**Hand-over after the visit: tape feeding delta robot cell**

The customer is a taping service. Electronics makers send it loose chips and want them back in carrier tape. Its people do this by hand today and lose the small lots. They want a bench cell in which a delta robot fills the tape, and the cell seals and winds it.

**Work**
- Chips from 0603 to 1206, tipped in loose, at least 0.8 litre at a time. Lots change several times a day.
- 8 mm carrier tape to EIA-481, with 4 mm pocket pitch. It comes on 330 mm reels and leaves on 178 mm reels, both with 13 mm arbor holes. 12 and 16 mm tape may follow with change parts.
- Heat-seal cover tape 5.4 mm wide on 76 mm cores. It seals at up to 180 °C.
- 3,000 parts an hour, eight hours a day, each placed within ±0.05 mm.
- They will try tools of their own later, so the arm must carry 0.5 kg and work 400 mm across.

**Place**
- 1,000 mm wide and 750 mm deep on the bench, and 800 mm high. The bench ends at the left. A strip 500 mm wide beyond it is free down to the floor.
- The bench carries 125 kg.
- One 220 V socket, 1 kW at most. Shop air at 6 bar comes up through the bench.
- They build their own guard. Opening it must stop the robot, but the operator must still be able to jog the tape.

**Business**
Sixty a year. This is a premium product: accuracy and easy service come before price. We are a jobbing machine shop with sheet-metal work. There is no money for moulds, dies or patterns, and one or two fitters build each cell.

The designer's answer:

**What the brief asks of the machine**

3,000 parts an hour leaves 1.2 s for each. The tape must stand still and be located while it is filled. Chips come in changing lots, so nothing may be tooled to a single chip size. Sizes are in mm.

**Where tape, chips and robot stand**

1. *Both reels go to the left.* A 330 reel beside the 880 wide bottom plate would take 1,210 of the 1,000 allowed. The supply reel therefore hangs beside and below the bench top. Empty tape runs right under the track, turns round an end wheel of radius 28.5 and comes back on top. Tape of this kind needs a radius of at least 25 for such a turn. The reels reach 445 past the plate.

2. *The robot hangs behind the track.* Four corner posts would put two of them in front of the tape. Two C-shaped side frames, 28 thick, keep their columns at the back and carry the top plate forward. The tray's far corners lie 189 from the robot's centre, inside its 200, and lean a rod by asin(168.5 / 230) = 47° of the 49.

3. *Chips are spread on a shaken tray.* A bowl feeder sorts well but is tooled to one chip. A backlit tray, 172 x 131 inside, with a camera above suits every lot. Four voice coils of 8 N shake about 1.4 kg: 32 / 1.4 = 23 m/s², more than twice gravity, so chips hop. Driving front and rear coils out of phase walks them along. A vibrated chute feeds the tray from a hopper, whose gate opens 1 to 5.

**An arm that reaches 400**

4. *Arms of 125, rods of 230.* At 200 off centre the rods of two arms lean sideways by asin(173 / 230) = 49°. The shoulders run from -35° to +98° below level.

5. *Geared shoulders.* Tool, platform and half the rods weigh about 0.84 kg. At 50 m/s² upward plus gravity that is 50 N. On a level arm of 125 it makes 6.3 N m, if one arm takes it all. Direct drive would need a far larger motor. A 100 W servo with a 20:1 planetary reducer gives 0.32 x 20 x 0.9 = 5.8 N m, and 17 at peak; the rest is for the inertia of rotor and arm, and for sideways starts at the edge, where some rods lie nearly flat. The reducer's crossed roller bearing carries the arm. Brakes hold the arms when power goes.

6. *Arms in 7075.* The peak puts 138 N on an elbow. At the first lightening hole this bends the 12 thick arm with 9 MPa, and the sideways pull of rods at full lean, 159 N, adds 38.

7. *Captive ball joints.* Open sockets held by springs between the rods would need over 79 N per rod, since that is the sideways share at peak torque and full lean. Here each 8 mm ball sits in a closed acetal liner, and a cup pressed by 7 N takes up play and wear. The stud's neck is only 2.6, to allow the lean: 69 N x 7 / 1.73 mm³ = 280 MPa, plus 15 from the sideways pull. Hence 42CrMo4, which endures about 450 in reversed bending when quenched and tempered, with a hardened and ground ball.

8. *Nozzle.* A hollow-shaft stepper turns it and passes the vacuum. A 0.6 bore at 0.8 bar holds 0.023 N, about 2 g. The nozzle gives 2 against a spring.

**Moving the tape by its holes**

9. *A sprocket through a 2:1 belt.* It has 45 teeth at 4 pitch, so one turn is 180. With 1,600 steps a turn, a direct motor moves the tape 0.11 per step; the belt halves that to 0.056. Tape drag of 5 N needs 0.14 N m of the 1.2 available. A light beam through the feed holes ends each move. Six pockets are filled between moves.

10. *One sliding rail.* The rear rail is fixed on dowels. The front rail, with the whole sealer, slides 8 on two profile guides for wider tape.

**Two seams of equal force**

11. *Each blade floats.* A rigid pair would put most of its force on the higher seam. Each blade has its own springs, 10 N/mm, so a height difference of 0.1 makes the two seams differ by 1 N in 20. The force follows from the cylinder's 51 N, plus about 6 N of weight, less 17 N of lift spring, halved. On a land of 0.3 x 40 that is 1.7 MPa. The lift spring raises the blades when air fails.

12. *Heat stays in the shoe.* The heater blocks are brass; the slides are glass-filled PPS. The controller's alarm opens at 195 °C, and a fuse in the block at 216 °C.

13. *Take-up.* A gear motor winds through a 0.2 N m magnetic slip clutch while a sensor sees the dancer lever hang slack. The filled tape bends by about 27° under the dancer roller, which is only 12 across. That misses the radius of 25, so a shoe of that radius must replace it before release, and is to be tested. The rails' left ends, over which the tape bends by 9°, are rounded by only 2 and must get that radius too.

**Wiring, air and stopping**

14. The nozzle motor's lead is tied along one arm and rod, with slack loops at shoulder, elbow and wrist. A conduit brings vacuum and sensor wires to another rod. Valves, filters and regulators stay outside the electric boxes, where their knobs can be reached. The guard contact stops the station and leaves the tape drive free to jog; the mushroom button stops both. An open guard leaves blades at 180 °C within reach, so its contact also cuts the current to the sealer's valve, whose spring then has the air lift them. They stay hot, and a fixed sheet cover must keep fingers off before release. Its shape has to be worked out, as it must let leads, film and blade knob through and slide with the front rail.

**Making sixty a year**

- Plates, frames and rails: 6061, milled and anodised. A steel bottom plate would add 60 kg. Dowels fix positions, with a slot at one end under the station and taping unit.
- Covers, boxes and hopper: mostly laser-cut from flat sheet and bent. Painted steel, or 304 where chips run.
- Rollers, spindles, studs and liners: turned. Even the 720 ball joints a year don't pay for a mould.
- Sprocket: bore and teeth are cut in one holding, so that they run true.
- Blades: tool steel, hardened, then land and back ground parallel.
- Bought: servos, reducers, guides, cylinders, cameras, controllers, bearings, reels.

**Assembly and service**

1. Bolt the sub-plate, with the cabinet on it, to the bottom plate; set pads and dowels.
2. Build the station aside: frames, feeder, power box and hopper; then the top plate with its three drives; then head, platform and rods. Set it, some 44 kg, on its pads with a hoist.
3. Build the taping unit on its foot plate and slide it in.
4. Wire, pipe, close the cabinet, load the reels.
5. For new blades, once they are cold, the sheet cover comes off and two screws free the sealer's bridge. One set screw frees the nozzle holder.

**Check against the brief**

The model doesn't have the required changes yet: it still has the reducers of 3 arcmin, the rods of 230, the dancer roller of 12, the rails' ends rounded by 2, the film roller's end play of 0.14 and the station too far left, and it lacks a quick way to clear hopper and tray, the sealer's fixed sheet cover and the second nozzle with its holder.

| Target | Verdict |
|---|---|
| 0603 to 1206 in 8 mm tape | To be tested for 0603: the nozzle's tip, 1.3 across, is wider than that chip's pocket, so every cell comes with a second nozzle in a holder of its own. Its tip is 0.8, no wider than the chip, and its bore of 0.4 holds 0.01 N, about 1 g; wider tape needs change parts |
| 330 and 178 reels, 76 cores | Met: spindles of 12.7, and a hub of 76.0 with sprung balls |
| 0.8 litre | Met: 1.0, level full |
| Several lots a day | Not shown: hopper and tray are screwed down, so a quick way to clear both of left-over chips must be worked out before release |
| 3,000 an hour | To be tested; at 50 m/s² the level moves from tray to camera to tape and back take about 0.3 s of the 1.2 |
| ±0.05 | Missed: 3 arcmin of reducer play is 0.11 at the elbow, and at the tape the three plays can add up to 2.4 times ±0.055, or ±0.13. Dearer reducers of at most 1 arcmin, or 0.036, must replace these before release; whether they come as flat as 28, or the drives have to be drawn anew, is to be settled with their makers. The three plays can then still add up to 2.4 times ±0.018, or ±0.043. Along the tape it is 1.8 times, or ±0.032, and half a step of the tape adds 0.028: still missed, so the index driver must take finer steps. Even then little is left for cameras and joints, which is to be tested |
| Eight hours a day | To be tested: wear of the dry ball joints |
| 0.5 kg | To be tested: lifting takes 6.3 N m of the 17 at peak, but sideways starts near the edge take more, and the tool hangs on the nozzle motor's small bearings |
| 400 across | Missed: the arm reaches it only along the lines of the two right-hand arms, not straight left, where the upright plate is in the way, nor square to an arm, where the ball joints lean about 50° at most and end it at 350. Before a first cell is built it needs rods of 270, which lean asin(200 / 270) = 48° there, and a station further right, clear of plate and cabinet; top height, with 76 left under the 800, and shoulder range have to be worked out anew |
| 1,000 x 750 x 800, 500 at the left | Met: 880 x 665 x 724, and 445; the mains plug has 85 behind the plate and must be an angled one |
| 125 kg | Not shown: 111 was estimated, but plates, frames and rails make 84 by their sizes, bought units 15 and sheet metal 12, without reel arms, feeder, small parts and wiring. Sum it anew before release, and pocket the sub-plate if it passes 125 |
| 1 kW | 825 W of rated outputs; losses to be tested |
| Air through the bench | Met: a hole of 12 passes its 8 mm tube |
| Sealing at 180 °C | Met: 100 W bring each shoe, about 50 J/K, there in 80 s; film that needs over 195 °C is ruled out. The seam's peel force is to be tested |
| Guard stops robot, tape jogs | Met by the circuit; stopping time to be tested. Missed for fingers: with the guard open, the lifted blades are hot and within reach |
| Premium price | Not costed |

The tightest fit is the seam. The land has 0.15 to spare on each side, and the film can wander 0.12. That keeps the seam on the film and clear of the pocket; the roller that guides the film is held to ±0.03 in length for it, measured against its own shoulder screw, as these may be up to 0.25 too long. The shortest roller lets the film wander 0.12 + 0.03 = 0.15, all there is, with nothing for a narrow film or a blade set off. This stays open: the roller's end play of 0.14 must shrink, and the seam at the film's edge is to be tested.

design.py (build123d, millimetres) builds the pieces and their assembly, and ends with product, the parts list, where each made piece names the folder of its shop programs. Its other words: bodies: what moves as one, the first standing still; joins: how the copies of a body hold; joints: a tree, each at 0 in the pose drawn; stops: copies that meet at the end of a range; loops: pins that close a linkage; couples: gears, screws, belts and cables; followers: pushed along until they touch; springs: their two ends; cables: drawn only; order: each copy with the way it comes from, and how far; show: about six seconds of the product at work; stands: false if it is held, hung or bolted down; mounted: what a wall, door or bench holds; bends: pressed aside as the other moves; yearly: how many are made in a year; spec: the ratings, loads, sizes and flows of such a product; drives: what moves each axis; tools: tool points with their payload; unit: two parts of one bought reducer or screw; tolerances: datums, sizes and fits that matter, by piece. Part 1 of 6:

FILE: design.py
"""Tape feeding delta robot cell: a rotary delta picks loose parts from a shaken tray and lays them into carrier tape, which is sealed and wound up."""
import math
from collections import namedtuple
from contextlib import contextmanager

from build123d import *


# ---- Plates. The cell's origin is the bottom plate's front left lower corner.
BOTTOM = (880, 665, 20)
BENCH_HOLES = [(241, 23), (639, 23), (858, 339), (22, 339), (120, 652), (760, 652)]  # the rear ones lie clear of the sub plate and the station
SPARE_HOLES = [(819, 41), (808, 85), (821, 150), (857, 153), (817, 349), (821, 428), (791, 191), (817, 227), (263, 40), (342, 40), (542, 40), (620, 40), (62, 40), (12, 109), (26, 155)]
AIR_HOLE, BRANCH_AT, BRANCH_LEAN = (821, 455), (806, 457, 56), -26
JOINER_AT, JOINER_WAY, JOINER_L = (758, 476, 81), (0.8, -0.6, -0.1), 26
SUB_AT, SUB = (45, 50, 20), (705, 590, 20)
SUB_SCREWS = [(133, 62), (313, 62), (570, 62), (720, 70), (730, 162), (735, 343), (65, 343), (65, 620), (730, 620)]
SUB_PORTS = [(164, 98), (199, 98), (684, 98), (719, 98)]
SUB_SPARES = [(74, 82), (254, 82), (630, 82), (734, 235), (640, 60)]
SUB_Z = SUB_AT[2] + SUB[2]
FOOT_AT, FOOT = (47, 103, SUB_Z), (591, 165, 15)
FOOT_SCREWS = [(81, 144), (81, 256), (628, 146), (628, 256)]
FOOT_Z, FOOT_DOWELS = SUB_Z + FOOT[2], [(120, 180), (570, 180)]
DOWEL_D, DOWEL_BITE, DOWEL_FLOAT = 6, 8, 2  # under foot plate and station base, the left dowel has a hole and the right one a slot, with this room each way
SHEET, WAY_D = 1.5, 22  # all covers, and the cable holes in them
GROMMET_BORE, GLAND_D = 11, 12  # the grommets' membranes close round their leads and keep a 12 mm finger out

# ---- Robot station
STATION_X, STATION_W = 557, 310
STATION_LEFT, STATION_RIGHT = STATION_X - STATION_W / 2, STATION_X + STATION_W / 2
PAD_D, PAD_H = 40, 14
PADS = [(STATION_X + side * x, y) for x, y in ((122, 302), (107, 555)) for side in (-1, 1)]
BASE_Y, BASE_DEEP, BASE_T = 278, 382, 20
BASE_DOWELS = [(STATION_X + side * 107, 340) for side in (-1, 1)]
BASE_Z = SUB_Z + PAD_H + BASE_T
FRAME_T, COLUMN_Y, COLUMN_DEEP = 28, 485, 95
TOP_Y, TOP_Z, TOP_T = 165, 539, 15
FRAME_H = TOP_Z - BASE_Z
FRAME_OUTLINE = [(-95, 0), (COLUMN_DEEP, 0), (COLUMN_DEEP, FRAME_H), (-185, FRAME_H), (-153, FRAME_H - 18), (-29, FRAME_H - 18, 12), (0, FRAME_H - 50, 12), (0, 22, 12), (-95, 22, 10)]
BEAM = (STATION_W - 2 * FRAME_T, 20, 30)
COLUMN_WAYS = [(STATION_X + side * 116, 562) for side in (-1, 1)]  # cables rise along the columns' inner faces
TIE_Z = (260, 512)
AIR_Y, AIR_PORTS, PLUG_Z, FITTING_D, UNION_D = 500, (160, 86), 104, 12, 16  # on the right column

# ---- Head
HEAD_Z = TOP_Z + TOP_T
HEAD_H, HOOD_H, CONSOLE_DEEP, HEAD_DEEP = 168, 114, 57, COLUMN_Y + COLUMN_DEEP - TOP_Y
HEAD_TABS = [(-106, -54), (-35, 20), (40, 95)]
MONITOR, MONITOR_Z, SCREEN, MONITOR_BACK = (229, 156, 12), 90, (199, 116), (150, 80, 18)
SWITCH_X, PANEL_PLAY = 134, 0.3  # both rows of fittings, from the head's middle; their cut-outs follow IEC 60947-5-1
BUTTON_Z, LAMP_Z, GAUGE_Z, PORT_Z = (36, 71, 106), 141, 122, 68
STOP_AT = (110, 60)  # on the right cheek, just behind the console's buttons
FAN_AT = (57, 60)  # on the head's back
IO_AT, IO_BOARD, IO_HOLES = (490, 256), (110, 76, 1.6), (100, 66)
IO_PLUGS = {name: (11.5 * (k % 8 - 3.5), 31 if k > 7 else -31) for k, name in enumerate(["vacuum switch", "left bar", "reset", "stop", "start", "lamp", "right bar", "safety", "ejector", "backlight", "ring light", "24 V", "blow off", "fan", "home"])}
IO_USB = (54, 0.6, 8)  # the controller module's socket, for the link to the computer
STANDOFF_H, LUG_T = 10, 0.8
BAR_W, BAR_H, BAR_PITCH, BAR_EAR, BAR_WAYS = 9, 10, 7, (8, 3), {"Earth bar": 8, "Long earth bar": 12}  # one conductor to each way
LIGHT_Y, LIGHT_PITCH = 196, 202

# ---- Delta. In a drive's own frame X runs out along the level arm and Y along the shoulder's axis, toward the motor.
DELTA_Y, SHOULDER_Z, SHOULDER_R = 273, 455, 55
UPPER_ARM, ROD, ROD_GAP, PLATFORM_R = 125, 230, 54, 30
AZIMUTHS = (180, 300, 60)
SHOULDER_RANGE = (-35, 98)  # downward from level, for 400 of travel
SHOULDER_MID = 36  # where two arms stand while the third uses all of its range, as the balls lean 49 degrees at most
PLATFORM_AT = Vector(549, 374, 271)
MOUNT_AF, MOUNT_T, MOUNT_DOWELS = 184, 15, 124
BRACKET_SCREWS, BRACKET_DOWELS = (-35, -7, 21), (-42, 7)
BRACKET_Y, BRACKET_T, BRACKET_TOP = 24, 12, TOP_Z - MOUNT_T - SHOULDER_Z
BRACKET_OUTLINE = [(-47, -47), (18, -47, 12), (44, -21, 20), (44, BRACKET_TOP, 3), (-47, BRACKET_TOP)]
RATIO, REDUCER_D, REDUCER_FLANGE, REDUCER_PCD, REDUCER_L, OUTPUT_PCD = 20, 56, 72, 64, 28, 20
OUTPUT_Y, MOTOR_Y = 9, BRACKET_Y + BRACKET_T + 3
SERVO, SERVO_L, SERVO_CAP, SERVO_PILOT, SERVO_PCD = 40, 62, 24, 30, 46  # 40 mm servo flange
ARM_T, ARM_ROOT_R, ARM_END_R, LUG_W = 12, 15, 9, 24
ARM_FLARE, ARM_HOLES, ARM_HOLE_D = (102, 117), (46, 70, 94), 12
ELBOW_RELIEF = 4  # a chamfer round both studs' seats, which the rods pass at their full lean
ARM_PILOT, ARM_PIN_POSITION = (9.97, 3), 0.02  # across and long, in the reducer's bore of 10; the dowel's hole is reamed in the same holding, within this zone
BUFFERS = [(22.5, 39), (-23, -27.7)]  # 2 degrees beyond the range
CLIP_AT = (36, -4)
BALL_D, BALL_PLAY, BALL_TOP, NECK_D, STUD_L = 8, 0.04, 3.8, 2.6, (ROD_GAP - LUG_W) / 2
EYE_D, EYE_IN, EYE_OUT, LINER_D, CUP_RIM = 15, 1.3, 4, 10, 2.4
BARB, BARB_L, LINER_FLANGE = 0.3, 0.8, 3  # liner and lid snap in
LINER_BARB, BARB_ROOM = 0.15, 0.15  # the liner's barb is low, as it is a closed ring round the ball's seat and the eye doesn't give; and its room past the eye
LID_BARB, LID_ROOM = 0.2, 0.2  # the lid's likewise, as it and the liner's mouth are closed rings; and its room past the liner's ledge
CUP_TOP, CUP_SPRING = 5, (5, 0.5, 2.5, 3.5)  # a cup presses each ball into its seat with 7 N, which takes up play and wear
TUBE_D, TUBE_BORE, SOCKET_L, SPIGOT_L = 8, 6, 22, 14
PRESS, SEAT, SLIP = 0.04, 0.01, 0.02  # interference of liners and bushes, and of bearings (N7) and dowels; a dowel's play in the other piece
PLATFORM_T, PLATFORM_HUB = 10, 42
NOZZLE_MOTOR, NOZZLE_MOTOR_L, NOZZLE_MOTOR_PITCH = 28, 32, 23  # NEMA 11
HOLDER_TOP, HOLDER_L, HOLDER_SEAT, HOLDER_BORE = -7, 20, 7, 4  # the motor's shaft bottoms in its seat, which fixes the tip's height
NOZZLE_L, NOZZLE_SHANK, NOZZLE_GIVE, NOZZLE_TIP = 13, 10, 2, (1.3, 0.6)  # a tip for 0805 and 1206 chips, outside and bore; a second holder and nozzle in the box, 0.8 and 0.4, is for 0603
NOZZLE_PIN, NOZZLE_PIN_D = (2.2, 7), 2  # off the axis, and above the nozzle's collar
HOLDER_FLAT = (3.8, 4)  # on the holder's back, where the pin's drill starts: off the axis, and wide
NOZZLE_SPRING = (3.6, 0.3, 5, HOLDER_L + NOZZLE_GIVE - HOLDER_SEAT - NOZZLE_SHANK)  # 1.2 to 2.1 N
TIP = HOLDER_L + NOZZLE_GIVE + NOZZLE_L - HOLDER_TOP  # below the platform's balls
CAMERA, CAMERA_L, LENS_D, LENS_L = 29, 42, 28, 35  # C-mount
POST = (20, 8)  # section of the cameras' posts
TOP_CAMERA_AT = Vector(STATION_X, 388, 440)  # plumb over the tray, behind drive 3; it sees 248 x 181 of the tray's floor
LOW_CAMERA_AT = Vector(550, 272, 150)
DRIVE_WAY, CONDUIT_WAY, NOZZLE_WAY = (15, 72), (27, 17), (40, -46)  # cable holes, from the delta's centre
CONDUIT_D, CONDUIT_HOLE, HOSE_TIE_AT = 10, 18, (610, 460)
CONDUIT_BEND, MOTOR_LEAD_D = 45, 3
TIE_W, TIE_T, TIE_HEAD = 2.5, 1, 4
ROD_TIES = [("Conduit tie", "rod 1b", 120), ("Lead tie", "rod 2a", 55), ("Lead tie", "rod 2a", 140)]  # from the elbow
ARM_CHORD = (5.85, 10.85)  # above the outer lightening hole, where the nozzle motor's lead is tied to arm 2
ARM_LEAD_AT = ((ARM_T + MOTOR_LEAD_D) / 2, sum(ARM_CHORD) / 2)

# ---- Feeder and hopper
TRAY_Y, TRAY_Z, TRAY_IN, TRAY_WALL, TRAY_H, TRAY_FLOOR = 376, 189, (172, 131), 5.5, 34, 5
TRAY = (TRAY_IN[0] + 2 * TRAY_WALL, TRAY_IN[1] + 2 * TRAY_WALL)
SHAKER_H, SHAKER_FLOOR, SHAKE, ROCK, ROCK_Z = 27, 6, 1, 0.8, 25  # the tray heaves, and rocks about the coils' middle
BACKLIGHT, BACKLIGHT_HOLES, BACKLIGHT_WAY, DIFFUSER = (158, 118, 1.6), (132, 64), 5, (169, 128, 3)
FEEDER, FEEDER_T, DECK_Z = (174, 132, 85), 10, 111
FEEDER_WAY, KEY_NOTCH = (55, 14), (10, 28)  # at the corners a key reaches the tray's screws
COIL_PITCH, COIL_D, COIL_H, COIL_LEAD = (112, 88), 30, 35, 9
COIL_SPAN = TRAY_Z - SHAKER_H - DECK_Z
TRAY_SPRING = (COIL_D + 6, 2, 4, COIL_SPAN)  # outside, wire, coils, fitted length
CHUTE_Y, CHUTE_Z, CHUTE, CHUTE_LOW = 440, 212, (66, 192, 38), (50, 9)  # low walls at its lip let the platform pass
HOPPER_Y, HOPPER_L, HOPPER_TOP_W, HOPPER_H, HOPPER_NECK = 500, 130, 148, 94, 38  # holds 1 litre
GATE, GATE_T, GATE_SLIDE, GATE_SCREWS = (52, 9), 3, (60, 38), [(-18, 28), (18, 28)]  # the opening, and the slide in front of it
GATE_GAP, GATE_RANGE = 2, (1, 5)  # under the slide, set to the chip: the bed in the chute is 1.7 deep, and 4.1 at most between walls of 7.5
VIBRATOR, SHROUD_Y, SHROUD = (56, 120, 62), 486, (114, 76, 180)
STAND_T, STAND_H = 3, CHUTE_Z - VIBRATOR[2] - BASE_Z
POWER_WAY = (432, 605)
POWER_AT, POWER_BOX, INLET_Z = (414, 586, BASE_Z), (88, 73, 195), 160
INLET_FLANGE, INLET_BODY, INLET_CUT, INLET_PITCH = (50, 52, 3), (27, 47, 40), (27.5, 47.5), 40  # IEC 60320 C14 power entry module
POWER_GLAND, POWER_EARTH_WAY = (460, 114), (483, 114)  # in the box's front, for the taping unit's mains and earths
POWER_VENTS = [z for first in (14, 118) for z in range(first, first + 64, 7)]  # 3 wide, low and high in both sides

# ---- Track. Carrier tape is 8 wide, with 1.5 holes at 4 pitch 1.75 from its rear edge, and pockets 3.5 from the holes (EIA-481).
# Its pockets, for chips up to 1206, are up to 4 across and 2.5 deep, and it is up to 0.6 thick. The cell is tooled for it: 12 and 16 mm tape take
# their own end wheel, rollers, cover core, sensor holders and nozzle.
TAPE_Y, TAPE_W, TAPE_T, TRACK_Z = 200, 8, 0.3, 191
TAPE_BED, POCKET_W, POCKET_DEEP = TRACK_Z - 0.7, 4.2, 3
SIDE_PLAY, FILM_END_PLAY = 0.05, 0.14  # at each edge of the carrier and of the cover tape; and of the roller that guides the latter
FILM_ROLLER_BAND = 0.03  # that roller's length is held to this, either way
PINS, PIN_Y, SPROCKET_T = 45, TAPE_Y + TAPE_W / 2 - 1.75, 1
SPROCKET_BORE, SPROCKET_SCREWS, SPROCKET_HOLES = 10, (17.5, 3, 30), (38, 3, 90)  # the outer holes hold it on the mill
WHEEL_R, LANE_Y, BAND_W, COVER_W = 28.5, PIN_Y - 3.5, 7.6, 5.4
TOOTH_W, TOOTH_H, TOOTH_ROOT = (1, 0.4), (0.6, 1.3), 1.2  # wide and high above the bed, at the shoulder and the tip; the round root lies under the bed
KEEPER_X, KEEPER_Y, KEEPER_SLOT, KEEPER_SCREWS = (133, 165), (198, 220), (16, 1.8), [(144, 214), (158, 214)]  # it keeps the tape on the teeth
SPROCKET_X, WHEEL_X, SHAFT_Z = 138, 591, TAPE_BED - WHEEL_R
POSTS_Y, POST_T, POST_W, POST_FOOT = 124, 12, 30, (53, 11)
SUPPORT_X, SUPPORT_W, GUIDE_Z, SEAT_Z = (199, 516), 36, 152, 175
GUIDE, CARRIAGE, CARRIAGE_Y, CARRIAGE_HOLES = (22, 78, 8), (35, 42, 14), 153, (26, 12)
GUIDE_END, GUIDE_PITCH = 5, 30  # the wide miniature rail's holes
SADDLE_Y, SADDLE_L, WIDEN, LOCK_AT, LOCK_T = 132, 46, 8, (144, 143), 2
RAIL_X, RAIL_L, RAIL_FRONT, POCKET_GAP = 100, 470, 160, (LANE_Y - POCKET_W / 2, LANE_Y + POCKET_W / 2)
RAIL_DOWEL_Y = 228
RAIL_H, RAIL_DROP = TRACK_Z - SEAT_Z, 15
RAIL_OUTLINE = [(0, 0, 4), (138, 0, 5.5), (138, -RAIL_DROP), (392, -RAIL_DROP), (392, 0, 5.5), (456, 0), (RAIL_L, RAIL_H - 3), (RAIL_L, RAIL_H), (0, RAIL_H, 2)]
STRIP_W, STRIP_T, STRIP_GAP, STRIP_FLARE = 33, 1, 4, (7, 15)  # the long strips' ends are turned up: length, angle
STRIPS = {"Long strip": (493, 150, (-40, 0, 40)), "Short strip": (382, 48, (-10, 10))}  # middle, length, screws
BOX_X, BOX_Y, BOX, BOX_T, BOX_END_T = 357.5, 122, (279, 113, 62), 2, 12
BOX_WAY = (243, 140)
CONTROLLER_X, CONTROLLER_Z, CONTROLLER, CONTROLLER_CUT = (317, 458), 82, 48, 45  # 1/16 DIN
CHANNEL_Y, CHANNEL = 165, (268, 50, 10)
SLOPE_AT, SLOPE_L, SLOPE_ANGLE = (46, 60), 80, 44
CREST_R, CREST_ANGLE = 25, 52  # the least bend radius of EIA-481 tape; it lifts the tape over the index motor
INDEX_MOTOR, INDEX_PITCH, INDEX_PILOT, INDEX_Z = 56.4, 47.14, 38.1, SHAFT_Z - 69.8  # NEMA 23, for a belt of 231
INDEX_SHIFT = (-1, 3)  # down to tighten the belt, up to put it on
INDEX_WAY, INDEX_WAY_D = 35, 9  # for the motor's cable, to the right of its axis
BELT_GUARD = (46, 24, 126)
PULLEY_D, BELT_Y, BELT_W = (18.3, 37.4), 248, 9  # HTD 3M, 20 and 40 teeth: the motor's peak pulls the belt with 120 N
PULLEY_FLANGE_D, PULLEY_HUB_D, PULLEY_FACE, PULLEY_FLANGE_T, PULLEY_HUB_L = (23, 42), (14, 28), 10.3, 1.2, 7.5
PULLEY_SCREW = (BELT_W + PULLEY_FACE + PULLEY_HUB_L) / 2 + PULLEY_FLANGE_T  # behind the belt's front edge

# ---- Upright plate and what it carries
UPRIGHT_X, UPRIGHT_Y, PLATE_T, UPRIGHT_TOP = 38, 235, 10, 398
UPRIGHT_OUTLINE = [(38, FOOT_Z), (217, FOOT_Z), (217, 246, 5), (351, 246), (351, 273), (343, 273, 4), (343, UPRIGHT_TOP), (81, UPRIGHT_TOP), (38, 277)]
BACK_COVER_X, BACK_COVER, BACK_COVER_LEAN = 48, (295, 42, 124), 38
PANEL_AT, PANEL, PANEL_TILT, DISPLAY = (66, 346), (98, 110, 15), 19.5, (62, 92, 9)
PANEL_SLOTS = [((78, 303), (28, 17)), ((84, 353), (12, 21))]
PIVOT_L, LEVER_W, PIN_D, PLAY = 8, 15, 6, 0.1
LEVER_T, TAPE_TOP = PIVOT_L - 2 * PLAY, TAPE_BED + PLAY + TAPE_T
LEVER_STOP, DANCER_STOP = (16, 8, 14, 0), (10, 11, 40, 0)  # the stop pin's radius, its pocket, and the swing that they leave from the lever's rest, off it and past it
PINCH_STOP = (16, 9, 16, 2)  # the pinch roller rests on the tape, and its pin stands clear
AXLES = {PIVOT_L: (PIN_D, 5), 40: (PIN_D, 5), 60: (8, 6)}  # ISO 7379 shoulder screws by length: shoulder, thread; what runs on them is 0.2 shorter
PINCH_PIVOT, PINCH_AT, PINCH_TAIL, PINCH_POST = (91, 212), (127, TAPE_TOP + 10.5), (77, 216), (84, 240)
TENSION_PIVOT, TENSION_AT, TENSION_TAIL, TENSION_POST = (288, 318), (329, 316), (252, 313), (237, 254)
PINCH_SPRING, TENSION_SPRING = (5, 0.5, 14, math.dist(PINCH_TAIL, PINCH_POST) - 5), (5, 0.5, 90, math.dist(TENSION_TAIL, TENSION_POST) - 5)
DANCER_PIVOT, DANCER_AT, DANCER_SCREW = (-97, 161), (-135, 160), (-128, 133)
DANCER_SWITCH_AT = (-125, 160)  # in the arm; the take-up runs while the lever hangs in front of it
SWITCH_D, SWITCH_L, SWITCH_GAP = 8, 16, 0.8  # it is sure of the steel lever up to 1.6; screwed in to this gap, and locked
GUIDE_ROLLER_AT, BRASS_ROLLER_AT, SUPPLY_ROLLER_AT = (334, 261), (311, TRACK_Z + 7.2), (-44, -18)
SHELF_AT, SHELF, SHELF_ANGLE = (-70, -34.6), (22, 40, 20), 42  # under the tape, just before the supply roller
ROLLER_BLOCK, ROLLER_BLOCK_Y = (24, 12, 16), 219
SENSOR_X, POCKET_SENSOR_X = 338, 382
SENSOR_BRIDGE, SENSOR_CLAMP = (18, 23), (14, 12)  # wide, high
LENS_HEAD, LENS_GAP = (5, 22), 6  # it focuses 1 into the pocket, and slides in the bridge to be set
BEAM_X, BEAM_HOLDER, BEAM_NOSE, BEAM_EXIT, BEAM_STOP = 412, (10, 9), 6, 8, 1  # a light beam through the feed holes ends each step, and finds the pockets after any stop
PLACE_X = BEAM_X + 34  # the middle of the six pockets that are filled next to it
BEAM_WAY_Z = SEAT_Z - RAIL_DROP - BEAM_HOLDER[1] - BEAM_EXIT  # the lower fibre passes the control box's back here
CABINET_AT, CABINET_DEEP = (150, 300, SUB_Z), 110
CABINET_WAYS, CABINET_INLET, CABINET_GLAND = [(246, 97), (176, 246), (176, 110), (346, 170)], (364, 62), (338, 62)
CABINET_OUTLINE = [(0, 0), (244, 0), (244, 178), (214, 228), (0, 228)]
# All air gear stands outside the electric enclosures, where its knobs and gauges can be reached
VALVE_BLOCK, VALVES_AT, REGULATOR_X = (76, 50, 30), (345, 215), 18  # on the cabinet's left side
AIR_UNIT, AIR_UNIT_X, AIR_UNIT_Z = (60, 30, 30), 16, (145, 110)  # one behind the right column, one under the valve block
EJECTOR_X, EJECTOR_WAY, EJECTOR_FEED_X = 486, (462, 345), 545  # on the cross beam's front; its leads' way into the head, and its air's through the beam

# ---- Sealer and press roller
CYLINDER, CYLINDER_L, CYLINDER_BORE, STROKE, ROD_OUT, PORTS = 22, 39, 12, 10, 22, (5.5, 28)
SEAL_X, SEAL_W, SEAL_T, ANCHOR_W, ANCHOR_Z = 270, 36, 8, 60, (122, 160, 196)
SEAL_RAIL_Z, SEAL_RAIL_L, SEAL_RAIL_PITCH, SEAL_CARRIAGE_Z, SEAL_GUIDE_H = 165, 60, 25, 169, 13  # miniature rail 12
SLIDE_Y, SLIDE_Z = RAIL_FRONT - 2 * SEAL_T - SEAL_GUIDE_H, (141, 229)
BRIDGE, STOP_POST_X, KNOB_Z, KNOB_L = (62, 106, 6), 25, 209, 40
# The lands meet the tape after 5.7, and 6 bar presses the shoes 1.3 further into their springs, to 20 N each. The stop posts are set
# to 7.5, or 1.5 either way, and the piston has 2.5 in hand.
SEAL_LIFT, SEAL_SINK, SEAL_TRAVEL, STOP_SET, STOP_STUD = 5.7, 1.3, 7.5, 1.5, 11
BLADE, BLADE_GAP, LAND_W = (40, 3, 13), 1, 0.3
BLADE_LAND = BLADE_GAP / 2 + BLADE[1] - (POCKET_W + COVER_W) / 4  # its middle: 0.15 is left to the rail's edge, and as much to the cover tape's
BLADE_Z = TAPE_TOP + SEAL_LIFT
HEATER_BLOCK, INSULATOR_T, HEATER_D, HEATER_L, HEATER_AT = (44, 18, 18), (10, 9), 6.5, 40, (5.4, 12.5)
FUSE_D, FUSE_L, FUSE_AT = 5, 25, (13, 12.5)  # each block's thermal fuse, in a bore beside the heater
SHOE_FLOAT, SHOE_PIN_D, SHOE_PLAY, SHOE_FOOT = 2, 6, 0.06, 3  # each shoe slides on two pins, and hangs on their heads
SHOE_PINS, SHOE_SCREWS, SHOE_SEATS = [(-16, -23), (16, -23)], [(-7, 6.5), (7, 6.5)], [(-14, -3), (14, -3)]
SHOE_GROWTH, SHOE_LEAD_IN = 0.5, 0.3  # the first pin has a hole and the second a slot, with this room each way for the hot insulator, and a chamfer
SHOE_SPRING = (7, 0.8, 3, 7.5)  # two over each land, 4 to 14 N
BLOCK_Z = SLIDE_Z[1] - SHOE_FLOAT - INSULATOR_T[1] - HEATER_BLOCK[2]
LEDGE, BLADE_SCREWS = BLADE_Z + BLADE[2] - BLOCK_Z, [(-15, 4.5), (15, 4.5)]  # the blade's ground back seats on a ledge, which levels it
LIFT_SEATS = (2, 24)  # the lift spring's pockets in the foot and the slide
LIFT_SPRING = (5, 0.7, 30, SLIDE_Z[0] - ANCHOR_Z[0] - SEAL_T + sum(LIFT_SEATS))  # 10 to 18 N: it raises the blades when the air is off
LEAD_CLAMP_AT, LEAD_CLAMP = (244.5, 168), (8, 1.3, 12.5)  # bore, band, and the loop from its screw
PRESS_X, PRESS_ROLLER_D, PRESS_BRACKET, PRESS_SHELF_Z, FORK_W, FORK_TOP = 198, 22, (34, 49, 69), 277, 30, 220
PRESS_WAYS = [(PRESS_X - 6, PRESS_SHELF_Z + 42), (PRESS_X + CYLINDER / 2 + 8, PRESS_SHELF_Z + CYLINDER_L - PORTS[1])]  # for its tubes
OVERTRAVEL = 2  # left in the cylinder when the roller lies on the tape
PRESS_Z, STEM_L = TAPE_TOP + PRESS_ROLLER_D / 2, PRESS_SHELF_Z - ROD_OUT + OVERTRAVEL - FORK_TOP

# ---- Reels. EIA-481 reels have an arbor hole of 12.8 to 13.5, and drive slots from 1.5 wide.
ARM_Y = UPRIGHT_Y - PLATE_T
TAKE_UP_AT, TAKE_UP_ARM_X, TAKE_UP_ARM_Z = (-340, 155), (-372, 91), (124, 188)
SUPPLY_AT, SUPPLY_SLOPE, SUPPLY_ARM_W, SUPPLY_ARM_Z, SUPPLY_ARM_END = (-280, -324), 55, 60, (57, 116), 88
COVER_AT, COVER_ARM = (236, 440), (50, 105)
DUCT_X, DUCT_DEEP, HOOD_X, HOOD_DEEP = (-252, 30), 24, (-368, -304, -252), 72
CLUTCH_L, COUPLING, COUPLING_HUB, MOTOR_SHAFT = 19, (16, 18), 7, 13  # the coupling takes up 1 of offset; the motor on its hood may be 0.75 off
ARBOR_D, SPINDLE_OUT, REEL_W, REEL_WALL = 13, 95, 13, 2
SPINDLE_D, DRIVE_PIN = 12.7, (8.6, 30)  # a 1.2 pin in the collar, by radius and angle, turns the reel
PLUNGER, PLUNGER_BALL, PLUNGER_OUT = (4, 5), 3, 1  # sprung balls keep the take-up reel on, and grip the cover tape's core
CATCH_R, CATCH_GAP = 7.05, 1.1  # the balls' tips, and their place in front of the reel
REEL_SEAT = ARM_Y - TAPE_Y - REEL_W / 2  # the spindle's collar, in front of the arm
HOUSING_D, HOUSING_L, HOUSING_PCD = 44, 20, 34
FLANGE_D, FLANGE_T, FLANGE_WINDOWS, SPOKE_W, HUB_PCD, FLANGE_NOTCH = 200, 3, (43, 88), 11, 39, 20
ROLL_D = (170, 128, 184)  # empty carrier, filled carrier, cover tape
REEL_D = (330, 178)
BENCH_Z = REEL_D[0] / 2 - SUPPLY_AT[1]  # the cell is bolted to a bench, and the supply reel hangs beside it
CORE_D, CORE_T, CORE_BORE = 76, 6.5, 76.2  # 3 inch cover tape core
SPACER_T = ARM_Y - REEL_SEAT - FLANGE_T - CORE_T / 2 - LANE_Y  # brings the cover tape in line with the pockets

# ---- Standard parts
PITCH = {2.5: 0.45, 3: 0.5, 4: 0.7, 5: 0.8, 6: 1, 8: 1.25, FITTING_D: 1, UNION_D: 1}
FINE_PITCH = {("Take up arm", SWITCH_D): 1}
CLEARANCE = {2.5: 2.9, 3: 3.4, 4: 4.5, 5: 5.5, 6: 6.6, 8: 9}
CAP_HEAD = {2.5: (4.5, 2), 3: (5.5, 2.5), 4: (7, 3), 5: (8.5, 4), 6: (10, 5), 8: (13, 6)}  # across, key
COUNTERBORE = {2.5: 5, 3: 6, 4: 8, 5: 10, 6: 11, 8: 15}
BUTTON_HEAD = {3: (5.7, 1.65, 2), 4: (7.6, 2.2, 2.5)}  # across, high, key
BEARINGS = {688: (8, 10.6, 13.4, 16, 5), 6801: (12, 14.9, 18.1, 21, 5)}  # bore, inner ring, outer ring's bore, outside, width
# Cased electrics: length, width, height
CASES = {
    "Computer": (140, 104, 55), "Servo drive": (140, 40, 76), "Safety relay": (70, 23, 72), "Feeder driver": (70, 30, 70), "Nozzle driver": (60, 24, 50), "Vacuum ejector": (60, 20, 48),
    "Power supply": (110, 62, 50), "Contactor": (40, 45, 55), "Taping controller": (100, 70, 60), "Index driver": (100, 70, 34), "Heater relay": (40, 42, 23),
    "Brake supply": (70, 28, 51),
}
TAPPED_CASES = ("Power supply", "Taping controller", "Index driver")  # two threads in the base; the others have ears
EAR, REAMER_ROOM = 9, 0.6
CLINCH = (4.2, 6.3, 1.5, 1.4)  # self-clinching nut M3: hole, across, high, shank
CLINCHED = {"Box top": BOX_T, **dict.fromkeys(("Cabinet", "Cabinet back", "Power box", "Power panel", "Left cheek", "Right cheek", "Head front"), SHEET)}  # too thin to tap

X, Y, Z = Vector(1, 0, 0), Vector(0, 1, 0), Vector(0, 0, 1)
CUT = Mode.SUBTRACT


# ================================================================ Sketches and features

def plan(z=0):
    return Plane.XY.offset(z)


def front(y=0):
    return Plane.XZ.offset(-y)


def side(x=0):
    return Plane.YZ.offset(x)


def outline(plane, corners):
    """A closed sketch through corners (u, v), or (u, v, radius) where they are rounded."""
    with BuildSketch() as sketch:
        Polygon(*[c[:2] for c in corners], align=None)
        for u, v, radius in (c for c in corners if len(c) > 2):
            fillet(sketch.vertices().sort_by_distance((u, v, 0))[0], radius)
    return plane * sketch.sketch


def oblong(plane, width, height, radius=0, at=(0, 0), turn=0):
    with BuildSketch() as sketch:
        with Locations(at):
            RectangleRounded(width, height, radius, rotation=turn) if radius else Rectangle(width, height, rotation=turn)
    return plane * sketch.sketch


def slot(plane, start, end, width):
    """A round-ended bar between two centres."""
    a, b = Vector(*start), Vector(*end)
    with BuildSketch() as sketch:
        SlotCenterPoint(tuple((a + b) / 2)[:2], tuple(b)[:2], width)
    return plane * sketch.sketch


def hexagon(plane, flats):
    with BuildSketch() as sketch:
        RegularPolygon(flats / 2, 6, major_radius=False)
    return plane * sketch.sketch


def folded(plane, line, t=SHEET):
    """The section of a bent sheet: line is one face, the metal lies to its left, and the inner radii equal t."""
    points = [Vector(*p) for p in line]
    lefts = [Z.cross(b - a).normalized() for a, b in zip(points, points[1:])]
    near, far = [line[0]], [tuple(points[0] + lefts[0] * t)[:2]]
    for p, n, m in zip(points[1:-1], lefts, lefts[1:]):
        q, outside = p + (n + m) * (t / (1 + n.dot(m))), n.cross(m).Z > 0
        near.append((p.X, p.Y, 2 * t if outside else t))
        far.append((q.X, q.Y, t if outside else 2 * t))
    return outline(plane, [*near, line[-1], tuple(points[-1] + lefts[-1] * t)[:2], *far[::-1]])


def pan(corners, flanges, t=SHEET):
    """A flat sheet on z = 0 with flanges folded up: corners anticlockwise, flanges {edge: (height, set back at its start, at its end)}."""
    points = [Vector(*c) for c in corners]
    inward = [Z.cross(b - a).normalized() for a, b in zip(points, points[1:] + points[:1])]
    base = []
    for k, p in enumerate(points):
        n, m = inward[k - 1], inward[k]
        a, b = (2 * t * (edge % len(points) in flanges) for edge in (k - 1, k))
        base.append(p + Vector(a * m.Y - b * n.Y, b * n.X - a * m.X) / n.cross(m).Z)
    extrude(outline(plan(), [(p.X, p.Y) for p in base]), amount=t, dir=Z)
    for k, (height, first, last) in flanges.items():
        run = base[(k + 1) % len(base)] - base[k]
        across = Plane(base[k] + run.normalized() * first, x_dir=-inward[k], z_dir=-run)
        extrude(folded(across, [(-t, 0), (2 * t, 0), (2 * t, height)], t), amount=run.length - first - last, dir=run.normalized())


def half_section(steps, bore=(), edge=0.3):
    """Half of a turned piece along z: steps and bore as (diameter, from, to), rising, with the edges of both ends broken."""
    def flank(rows, way):
        points = [(d / 2, z) for d, *span in rows for z in span]
        (r0, z0), (r1, z1) = points[0], points[-1]
        start = [(r0 - way * edge, z0), (r0, z0 + edge)] if r0 and edge else [(r0, z0)]
        end = [(r1, z1 - edge), (r1 - way * edge, z1)] if r1 and edge else [(r1, z1)]
        return start + points[1:-1] + end
    low, high = steps[0][1], steps[-1][2]
    rows = [(bore, low, high)] if isinstance(bore, (int, float)) else bore or [(0, low, high)]
    return outline(Plane.XZ, flank(steps, 1) + flank(rows, -1)[::-1])


def block(xs, ys, zs, mode=Mode.ADD):
    with Locations((sum(xs) / 2, sum(ys) / 2, sum(zs) / 2)):
        Box(*(abs(b - a) for a, b in (xs, ys, zs)), mode=mode)


def barrel(d, length, at=(0, 0, 0), way=Z, mode=Mode.ADD):
    with Locations(Plane(at, z_dir=way)):
        Cylinder(d / 2, length, align=(Align.CENTER, Align.CENTER, Align.MIN), mode=mode)


def both(size, middle=0):
    return middle - size / 2, middle + size / 2


def corners(width, height, at=(0, 0)):
    return [(u, v) for u in both(width, at[0]) for v in both(height, at[1])]


def ring(d, count, first=0):
    return [(d / 2 * math.cos(a), d / 2 * math.sin(a)) for a in (math.radians(first + 360 * k / count) for k in range(count))]


def relative(points, origin):
    return [(p[0] - origin[0], p[1] - origin[1], *p[2:]) for p in points]


def socket(key, top, depth):
    """The hexagon in a screw's head."""
    extrude(hexagon(plan(top), key), amount=-depth, mode=CUT)


# Holes that mate with another piece are laid out once, with their screw, pin or bearing, under "Layout".
# kind: plain, tapped or reamed; at: its mouth, in the piece's coordinates; depth: what the screw or pin takes of it.
Mate = namedtuple("Mate", "kind at way d depth")
MATES, THREADS = {}, {}


def thread(d, start, end, male=True, pitch=None):
    return {"male": male, "d": d, "pitch": pitch or PITCH[d], "from": [round(v, 3) for v in start], "to": [round(v, 3) for v in end]}


def mating_holes(piece, builder):
    """Cuts a piece's mating holes. Threads run 2 pitches past their screw and the core drill 2 more, or right through a thin wall."""
    tools, THREADS[piece] = [], []
    for kind, at, way, d, depth in MATES.get(piece, []):
        if kind == "tapped":
            pitch = FINE_PITCH.get((piece, d), PITCH[d])
            reach = sorted((p - at).dot(way) for p, normal in builder.part.find_intersection_points(Axis(at, way)) if normal.dot(way) > 0)
            wall = next((r for r in reach if r > 0.1), depth)
            depth += 2 * pitch
            through = wall < depth + 2 * pitch + 0.3 * d + 1
            THREADS[piece].append(thread(d, at, at + way * (wall if through else depth), False, pitch))
            if through:
                depth = wall + 0.7
            else:
                tools.append(Solid.make_cylinder((d - pitch) / 2, depth + 2 * pitch, Plane(at, z_dir=way)))
        if kind == "reamed" and d < 6.1:  # room under the reamer
            tools.append(Solid.make_cylinder(round(d - 0.2, 1) / 2, depth + REAMER_ROOM, Plane(at, z_dir=way)))
        tools.append(Solid.make_cylinder(d / 2, depth + 0.5, Plane(at - way * 0.5, z_dir=way)))
    add(tools, mode=CUT)


def drill_points(piece, face):
    """The drill's point beyond each reamed hole that lies in the piece's edge, square to that face."""
    for kind, at, way, d, depth in MATES[piece]:
        if kind == "reamed" and abs(way.dot(face)) < 0.01:
            r = round(d - 0.2, 1) / 2
            add(Solid.make_cone(r, 0, 0.6 * r, Plane(at + way * (depth + REAMER_ROOM), z_dir=way)), mode=CUT)


def dowel_slot(x, y):
    """A slot in a plate's underside: its flanks keep the plate from turning about the other dowel, whatever the distance between the two."""
    extrude(slot(plan(), *[(u, y) for u in both(2 * DOWEL_FLOAT, x)], DOWEL_D + SLIP), amount=DOWEL_BITE + 1, dir=Z, mode=CUT)


# ================================================================ Plates

def make_bottom_plate():
    with BuildPart() as plate:
        extrude(oblong(plan(), *BOTTOM[:2], 6, (BOTTOM[0] / 2, BOTTOM[1] / 2)), amount=BOTTOM[2])
        chamfer(plate.edges().group_by(Axis.Z)[-1], 1.5)
        chamfer(plate.edges().group_by(Axis.Z)[0], 0.5)
        with Locations(plan(BOTTOM[2])):
            with Locations(*BENCH_HOLES):
                CounterBoreHole(CLEARANCE[8] / 2, COUNTERBORE[8] / 2, 9)
            with Locations(*SPARE_HOLES):
                Hole(CLEARANCE[6] / 2)
            with Locations(AIR_HOLE):
                Hole(6)
        mating_holes("Bottom plate", plate)
    return plate.part


def make_sub_plate():
    with BuildPart() as plate:
        extrude(oblong(plan(), *SUB[:2], 12, (SUB[0] / 2, SUB[1] / 2)), amount=SUB[2])
        chamfer(plate.edges().group_by(Axis.Z)[-1], 1)
        with Locations(plan(SUB[2])):
            with Locations(*relative(SUB_PORTS, SUB_AT)):
                Hole(16)
            with Locations(*relative(SUB_SPARES, SUB_AT)):
                Hole(CLEARANCE[6] / 2)
        mating_holes("Sub plate", plate)
    return plate.part


def make_foot_plate():
    with BuildPart() as plate:
        extrude(oblong(plan(), *FOOT[:2], 4, (FOOT[0] / 2, FOOT[1] / 2)), amount=FOOT[2])
        chamfer(plate.edges().group_by(Axis.Z)[-1], 1)
        with Locations((37, 16, FOOT[2]), (FOOT[0] - 10, 16, FOOT[2])):
            Hole(CLEARANCE[6] / 2)
        dowel_slot(*relative(FOOT_DOWELS, FOOT_AT)[1])
        mating_holes("Foot plate", plate)
    return plate.part


# ================================================================ Station frame

def make_station_pad():
    with BuildPart() as pad:
        revolve(half_section([(PAD_D, 0, PAD_H)], CLEARANCE[8], 1), Axis.Z)
    return pad.part


def make_station_base():
    with BuildPart() as base:
        left, right = both(STATION_W)
        extrude(outline(plan(), [(left, 0, 25), (right, 0, 25), (right, BASE_DEEP, 6), (left, BASE_DEEP, 6)]), amount=BASE_T)
        chamfer(base.edges().group_by(Axis.Z)[-1], 1)
        dowel_slot(*relative(BASE_DOWELS, (STATION_X, BASE_Y))[1])
        mating_holes("Station base", base)
    return base.part


def make_side_frame():
    with BuildPart() as frame:
        extrude(outline(side(-FRAME_T / 2), FRAME_OUTLINE), amount=FRAME_T, dir=X)
        mating_holes("Side frame", frame)
        drill_points("Side frame", X)
    return frame.part


def make_cross_beam():
    with BuildPart() as beam:
        block(both(BEAM[0]), (0, BEAM[1]), (-BEAM[2], 0))
        barrel(9, BEAM[1], (EJECTOR_FEED_X - STATION_X, 0, -BEAM[2] / 2), Y, CUT)
        mating_holes("Cross beam", beam)
    return beam.part


def delta_ways():
    """Cable holes about the delta's centre: for the platform and for each drive."""
    return [(*CONDUIT_WAY, CONDUIT_HOLE), (*NOZZLE_WAY, 10), *[(*tuple(Vector(*DRIVE_WAY).rotate(Axis.Z, a))[:2], 22) for a in AZIMUTHS]]


def make_top_plate():
    with BuildPart() as plate:
        block(both(STATION_W), (0, HEAD_DEEP), (0, TOP_T))
        for x, y, d in delta_ways():
            barrel(d, TOP_T, (x, y + DELTA_Y - TOP_Y, 0), mode=CUT)
        for x, y in relative([*COLUMN_WAYS, EJECTOR_WAY], (STATION_X, TOP_Y)):
            barrel(22, TOP_T, (x, y, 0), mode=CUT)
        for x in both(LIGHT_PITCH):
            barrel(6, TOP_T, (x, LIGHT_Y - TOP_Y, 0), mode=CUT)
        mating_holes("Top plate", plate)
    return plate.part


def make_light_bar():
    with BuildPart() as bar:
        block(both(46), both(22), (-8, -5))
        block(both(40), both(18), (-5, 0))
        mating_holes("Light bar", bar)
    return bar.part


def make_air_bulkhead():
    with BuildPart() as union:
        revolve(half_section([(UNION_D, -FRAME_T, 0), (18, 0, 3)], [(6, -FRAME_T, -FRAME_T / 2), (8, -FRAME_T / 2, 3)]), Axis.Z)
    return union.part


def make_signal_plug():
    with BuildPart() as plug:
        revolve(half_section([(FITTING_D, -FRAME_T, 0), (17, 0, 10), (13, 10, 14), (15, 14, 26), (9, 26, 34), (6, 34, 44)]), Axis.Z)
    return plug.part


def make_air_branch():
    with BuildPart() as branch:
        for d, mode in ((13, Mode.ADD), (8, CUT)):
            barrel(d, 24, (0, 0, -24), mode=mode)
            for lean in (-1, 1):
                barrel(d - 0.4 * (mode != CUT), 24, (0, 0, -4), Vector(0.35 * lean, 0, 1), mode)
    return branch.part


def make_air_joiner():
    with BuildPart() as joiner:
        end = JOINER_L / 2
        revolve(half_section([(11, -end, 2 - end), (13, 2 - end, -3), (11, -3, 3), (13, 3, end - 2), (11, end - 2, end)], 8), Axis.Z)
    return joiner.part


# ================================================================ Delta

def make_delta_mount():
    with BuildPart() as mount:
        with BuildSketch() as hexagon:
            RegularPolygon(MOUNT_AF / 2, 6, major_radius=False)
            fillet(hexagon.vertices(), 4)
        extrude(amount=MOUNT_T)
        for x, y, d in delta_ways():
            barrel(d, MOUNT_T, (x, y, 0), mode=CUT)
        mating_holes("Delta mount", mount)
    return mount.part


def make_drive_bracket():
    with BuildPart() as bracket:
        extrude(outline(front(), BRACKET_OUTLINE), amount=BRACKET_T, dir=Y)
        barrel(REDUCER_D, BRACKET_T, way=Y, mode=CUT)
        chamfer(bracket.edges().filter_by(GeomType.CIRCLE).filter_by(lambda e: e.radius == REDUCER_D / 2).sort_by(Axis.Y)[-1], 0.5)
        barrel(4, BRACKET_T, (38, 0, 36), Y, CUT)  # zeroing pin
        mating_holes("Drive bracket", bracket)
        drill_points("Drive bracket", Y)
    return bracket.part

def make_reducer_housing():
    """z = 0 is the motor's face."""
    with BuildPart() as housing:
        bore = [(46, -REDUCER_L, -6), (16, -6, -2.5), (SERVO_PILOT, -2.5, 0)]
        revolve(half_section([(REDUCER_D, -REDUCER_L, -3), (REDUCER_FLANGE, -3, 0)], bore), Axis.Z)
        for x, y in ring(SERVO_PCD, 2, 45):
            barrel(8, 4, (x, y, -9))
        mating_holes("Reducer housing", housing)
    return housing.part


def make_reducer_bearing():
    with BuildPart() as bearing:  # crossed rollers behind a lip seal
        revolve(half_section([(46, -REDUCER_L, -20)], 32.04), Axis.Z)
    return bearing.part


def make_reducer_output():
    with BuildPart() as output:
        face = OUTPUT_Y - MOTOR_Y
        revolve(half_section([(32, face, -19.9), (42, -19.9, -17.5)], [(10, face, face + 4), (0, face + 4, -17.5)]), Axis.Z)
        for x, y in ring(30, 3):
            barrel(15.5, 8, (x, y, -17.5))  # planets
        mating_holes("Reducer output", output)
    return output.part


def make_reducer_sun():
    with BuildPart() as sun:
        revolve(half_section([(14, -17, -3)], [(0, -17, -14), (8, -14, -3)]), Axis.Z)
        block((0, 5.4), both(3), (-14, -3), CUT)  # keyway
    return sun.part


def servo_body(width, bottom, top):
    """A length of the servo's square body, with room for the heads of its two screws."""
    with BuildSketch(plan(bottom)) as section:
        Rectangle(width, width)
        chamfer(section.vertices(), 2.5)
        with PolarLocations(SERVO_PCD / 2 + 4, 2, 45):
            RectangleRounded(16.4, 8.4, 4, mode=CUT)
    extrude(section.sketch, amount=top - bottom)


def make_servo_case():
    with BuildPart() as case:
        extrude(oblong(plan(), SERVO, SERVO, 3), amount=5)
        barrel(SERVO_PILOT, 2.5, way=-Z)
        servo_body(SERVO, 5, SERVO_L)
        block(both(16), (SERVO / 2, SERVO / 2 + 13), (38, 60))  # power and brake plug
        barrel(34, SERVO_L, (0, 0, 8), mode=CUT)
        barrel(16, 5, (0, 0, 3), mode=CUT)
        barrel(9, 6, (0, 0, -3), mode=CUT)
        mating_holes("Servo case", case)
    return case.part


def make_servo_cap():
    with BuildPart() as cap:
        servo_body(SERVO - 2, SERVO_L, SERVO_L + SERVO_CAP - 2)
        barrel(31, 2, (0, 0, SERVO_L + SERVO_CAP - 2))
        chamfer(cap.edges().group_by(Axis.Z)[-1], 1)
        for x, y in ring(SERVO_PCD - 4, 2, 135):  # its screws
            barrel(4, 1.2, (x, y, SERVO_L + SERVO_CAP - 2))
        block(both(14), (SERVO / 2 - 1, SERVO / 2 + 8), (SERVO_L + 4, SERVO_L + 17))  # encoder plug
        barrel(32, SERVO_CAP - 5, (0, 0, SERVO_L), mode=CUT)
    return cap.part


def make_servo_stator():
    with BuildPart() as stator:
        revolve(half_section([(31, 9, 13), (34, 13, 39), (31, 39, 43)], 19), Axis.Z)
    return stator.part


def make_servo_rotor():
    with BuildPart() as rotor:
        revolve(half_section([(8, -14, 8.1), (10, 8.1, 13), (18, 13, 39), (10, 39, 43.9), (8, 43.9, 76)]), Axis.Z)
        block((0, 5.2), both(3), (-13, -4))  # key, DIN 6885
    return rotor.part


def make_servo_bearing():
    with BuildPart() as bearing:
        revolve(half_section([(16, 0, 5)], 8.04), Axis.Z)
    return bearing.part


def make_servo_brake():
    with BuildPart() as brake:
        revolve(half_section([(34, 44, 50), (28, 50, 53), (32, 53, 61)], [(16, 44, 49), (8.6, 49, 61)]), Axis.Z)
    return brake.part


def make_servo_encoder():
    with BuildPart() as encoder:
        revolve(half_section([(32, 65, 68), (26, 68, 77)], 8.6), Axis.Z)
    return encoder.part


def make_upper_arm():
    with BuildPart() as arm:
        end = UPPER_ARM + ARM_END_R
        shank = [(0, -ARM_ROOT_R), (end, -ARM_END_R, 6), (end, ARM_END_R, 6), (0, ARM_ROOT_R)]
        extrude(outline(front(-LUG_W / 2), shank), amount=LUG_W, dir=Y)
        chamfer(arm.edges().filter_by(Plane.XZ), ELBOW_RELIEF)
        for way in (-1, 1):  # slim, flaring out to the elbow
            flank = [(-1, ARM_T / 2), (ARM_FLARE[0], ARM_T / 2), (ARM_FLARE[1], LUG_W / 2), (-1, LUG_W / 2)]
            extrude(outline(plan(), [(x, way * y) for x, y in flank]), amount=ARM_ROOT_R + 1, both=True, mode=CUT)
        barrel(2 * ARM_ROOT_R, ARM_T / 2 + OUTPUT_Y, (0, -ARM_T / 2, 0), Y)
        barrel(*ARM_PILOT, (0, OUTPUT_Y, 0), Y)
        for x in ARM_HOLES:
            barrel(ARM_HOLE_D, LUG_W, (x, -LUG_W / 2, 0), Y, CUT)
        mating_holes("Upper arm", arm)
    return arm.part


def make_cable_clip():
    """Its foot lies on y = 0; the cable runs along z."""
    with BuildPart() as clip:
        extrude(outline(plan(-8), [(-5, 0), (-5, -2), (3, -2), (3, -8, 2), (11, -8, 2), (11, 0)]), amount=16, dir=Z)
        barrel(4.6, 16, (7, -4, -8), mode=CUT)
        mating_holes("Cable clip", clip)
    return clip.part


def cable_tie(carrier, lead_at, d):
    """Drawn tight round a carrier's section and a lead at its +x side, which both run along z."""
    with BuildPart() as tie:
        with BuildSketch(mode=Mode.PRIVATE) as bundle:
            add(carrier)
            section, (x, y) = carrier.bounding_box(), lead_at
            with Locations(lead_at):
                Circle(d / 2)
            Polygon((0, section.min.Y), (x, y - d / 2), (x, y + d / 2), (0, section.max.Y), align=None)
        extrude(offset(bundle.sketch, TIE_T, mode=Mode.PRIVATE), amount=TIE_W / 2, both=True)
        block((section.min.X - TIE_HEAD, section.min.X - TIE_T / 2), both(TIE_HEAD, y), both(TIE_HEAD))
        extrude(bundle.sketch, amount=TIE_W, both=True, mode=CUT)
    return tie.part


def rod_tie(d):
    with BuildSketch() as rod:
        Circle(TUBE_D / 2)
    return cable_tie(rod.sketch, ((TUBE_D + d) / 2, 0), d)


def make_conduit_tie():
    return rod_tie(CONDUIT_D)


def make_lead_tie():
    return rod_tie(MOTOR_LEAD_D)


def make_arm_tie():
    low, high = ARM_CHORD
    return cable_tie(oblong(plan(), ARM_T, high - low, at=(0, ARM_LEAD_AT[1])), ARM_LEAD_AT, MOTOR_LEAD_D)


def make_buffer():
    with BuildPart() as buffer:
        revolve(half_section([(8, -10, 0), (12, 0, 14), (10, 14, 30)], edge=0.4), Axis.Z)
    return buffer.part


def make_ball_stud(stock=0):
    """The ball's centre is the origin; the thread points to -z. The ball is hardened and ground."""
    with BuildPart() as stud:
        with BuildSketch(Plane.XZ):
            with BuildLine():
                r, neck, foot = (BALL_D - BALL_PLAY) / 2 + stock, NECK_D / 2, -STUD_L
                throat, crown = -math.sqrt(r * r - neck * neck), (math.sqrt(r * r - BALL_TOP**2), BALL_TOP)
                Polyline((neck, throat), (neck, -7), (2.2, foot + 3.5), (3.5, foot + 2.5), (3.5, foot), (1.5, foot), (1.5, foot - 1.5), (2, foot - 1.5), (2, foot - 7.5), (1.5, foot - 8), (0, foot - 8), (0, BALL_TOP), crown)
                ThreePointArc(crown, (r, 0), (neck, throat))
            make_face()
        revolve(axis=Axis.Z)
        for way in (-1, 1):  # spanner flats
            block((way * 3, way * 4), both(8), (foot, foot + 4), CUT)
    return stud.part


def make_rod_socket():
    """The eye's axis is z, away from the stud; the spigot points along x."""
    with BuildPart() as eye:
        with BuildSketch():
            with BuildLine():
                r, neck, end = EYE_D / 2, 3.25, SOCKET_L + SPIGOT_L
                throat, spigot = math.sqrt(r * r - neck * neck), TUBE_BORE / 2 - 0.04
                Polyline((throat, neck), (SOCKET_L - 5, neck), (SOCKET_L - 3, TUBE_D / 2), (SOCKET_L, TUBE_D / 2), (SOCKET_L, spigot), (end - 0.5, spigot), (end, spigot - 0.5), (end, 0), (-r, 0))
                ThreePointArc((-r, 0), (0, r), (throat, neck))
            make_face()
        revolve(axis=Axis.X)
        barrel(EYE_D + 1, r, (0, 0, EYE_OUT), Z, CUT)
        barrel(EYE_D + 1, r, (0, 0, BARB_L - EYE_IN), -Z, CUT)
        barrel(LINER_D, EYE_D, (0, 0, -r), Z, CUT)
    return eye.part


def make_ball_liner():
    with BuildPart() as liner:
        waist, top = BARB_L - EYE_IN - BARB_ROOM, EYE_OUT + LINER_FLANGE
        revolve(half_section([(LINER_D + 2 * LINER_BARB, -EYE_IN, waist), (LINER_D + PRESS, waist, EYE_OUT), (12, EYE_OUT, top)], edge=BARB), Axis.Z)
        Sphere((BALL_D + PRESS) / 2, mode=CUT)  # the eye closes the seat by its interference, and leaves the ball its play
        barrel(BALL_D + PRESS, top, mode=CUT)
        barrel(BALL_D + PRESS + 2 * BARB, BARB_L + 0.2, (0, 0, CUP_TOP), mode=CUT)
    return liner.part


def make_ball_cup():
    with BuildPart() as cup:
        revolve(half_section([(BALL_D - BALL_PLAY, CUP_RIM, CUP_TOP)], edge=0.2), Axis.Z)
        Sphere(BALL_D / 2, mode=CUT)
    return cup.part


def make_cup_spring():
    return coil_spring(*CUP_SPRING)


def make_ball_lid():
    with BuildPart() as lid:
        r, catch, top, seat = (BALL_D + PRESS) / 2, CUP_TOP + BARB_L + 0.2, EYE_OUT + LINER_FLANGE + LID_ROOM, CUP_TOP + CUP_SPRING[3]
        plug = [(0, catch - BARB_L), (r, catch - BARB_L), (r + LID_BARB, catch - 0.2), (r + LID_BARB, catch), (r, catch), (r, top)]
        revolve(outline(Plane.XZ, [*plug, (5.2, top), (5.2, top + 0.6), (3.5, seat + 0.8), (0, seat + 0.8)]), Axis.Z)
        barrel(CUP_SPRING[0] + 0.5, seat, mode=CUT)
    return lid.part


def make_rod_tube():
    with BuildPart() as tube:
        revolve(half_section([(TUBE_D, SOCKET_L, ROD - SOCKET_L)], TUBE_BORE, 0), Axis.Z)
    return tube.part


def make_platform():
    with BuildPart() as platform:
        with BuildSketch(plan(-PLATFORM_T / 2)) as star:
            Circle(PLATFORM_HUB / 2)
            with PolarLocations(0, 3, AZIMUTHS[0]):
                Rectangle(PLATFORM_R + 5, LUG_W, align=(Align.MIN, Align.CENTER))
            fillet(star.vertices().filter_by(lambda v: math.hypot(v.X, v.Y) < PLATFORM_HUB / 2 + 1 and any(e.geom_type == GeomType.LINE and v in e.vertices() for e in star.edges())), 3.5)
        extrude(amount=PLATFORM_T)
        barrel(22, 2.5, (0, 0, PLATFORM_T / 2), -Z, CUT)  # the motor's pilot
        barrel(12, PLATFORM_T, (0, 0, -PLATFORM_T / 2), Z, CUT)
        mating_holes("Platform", platform)
    return platform.part
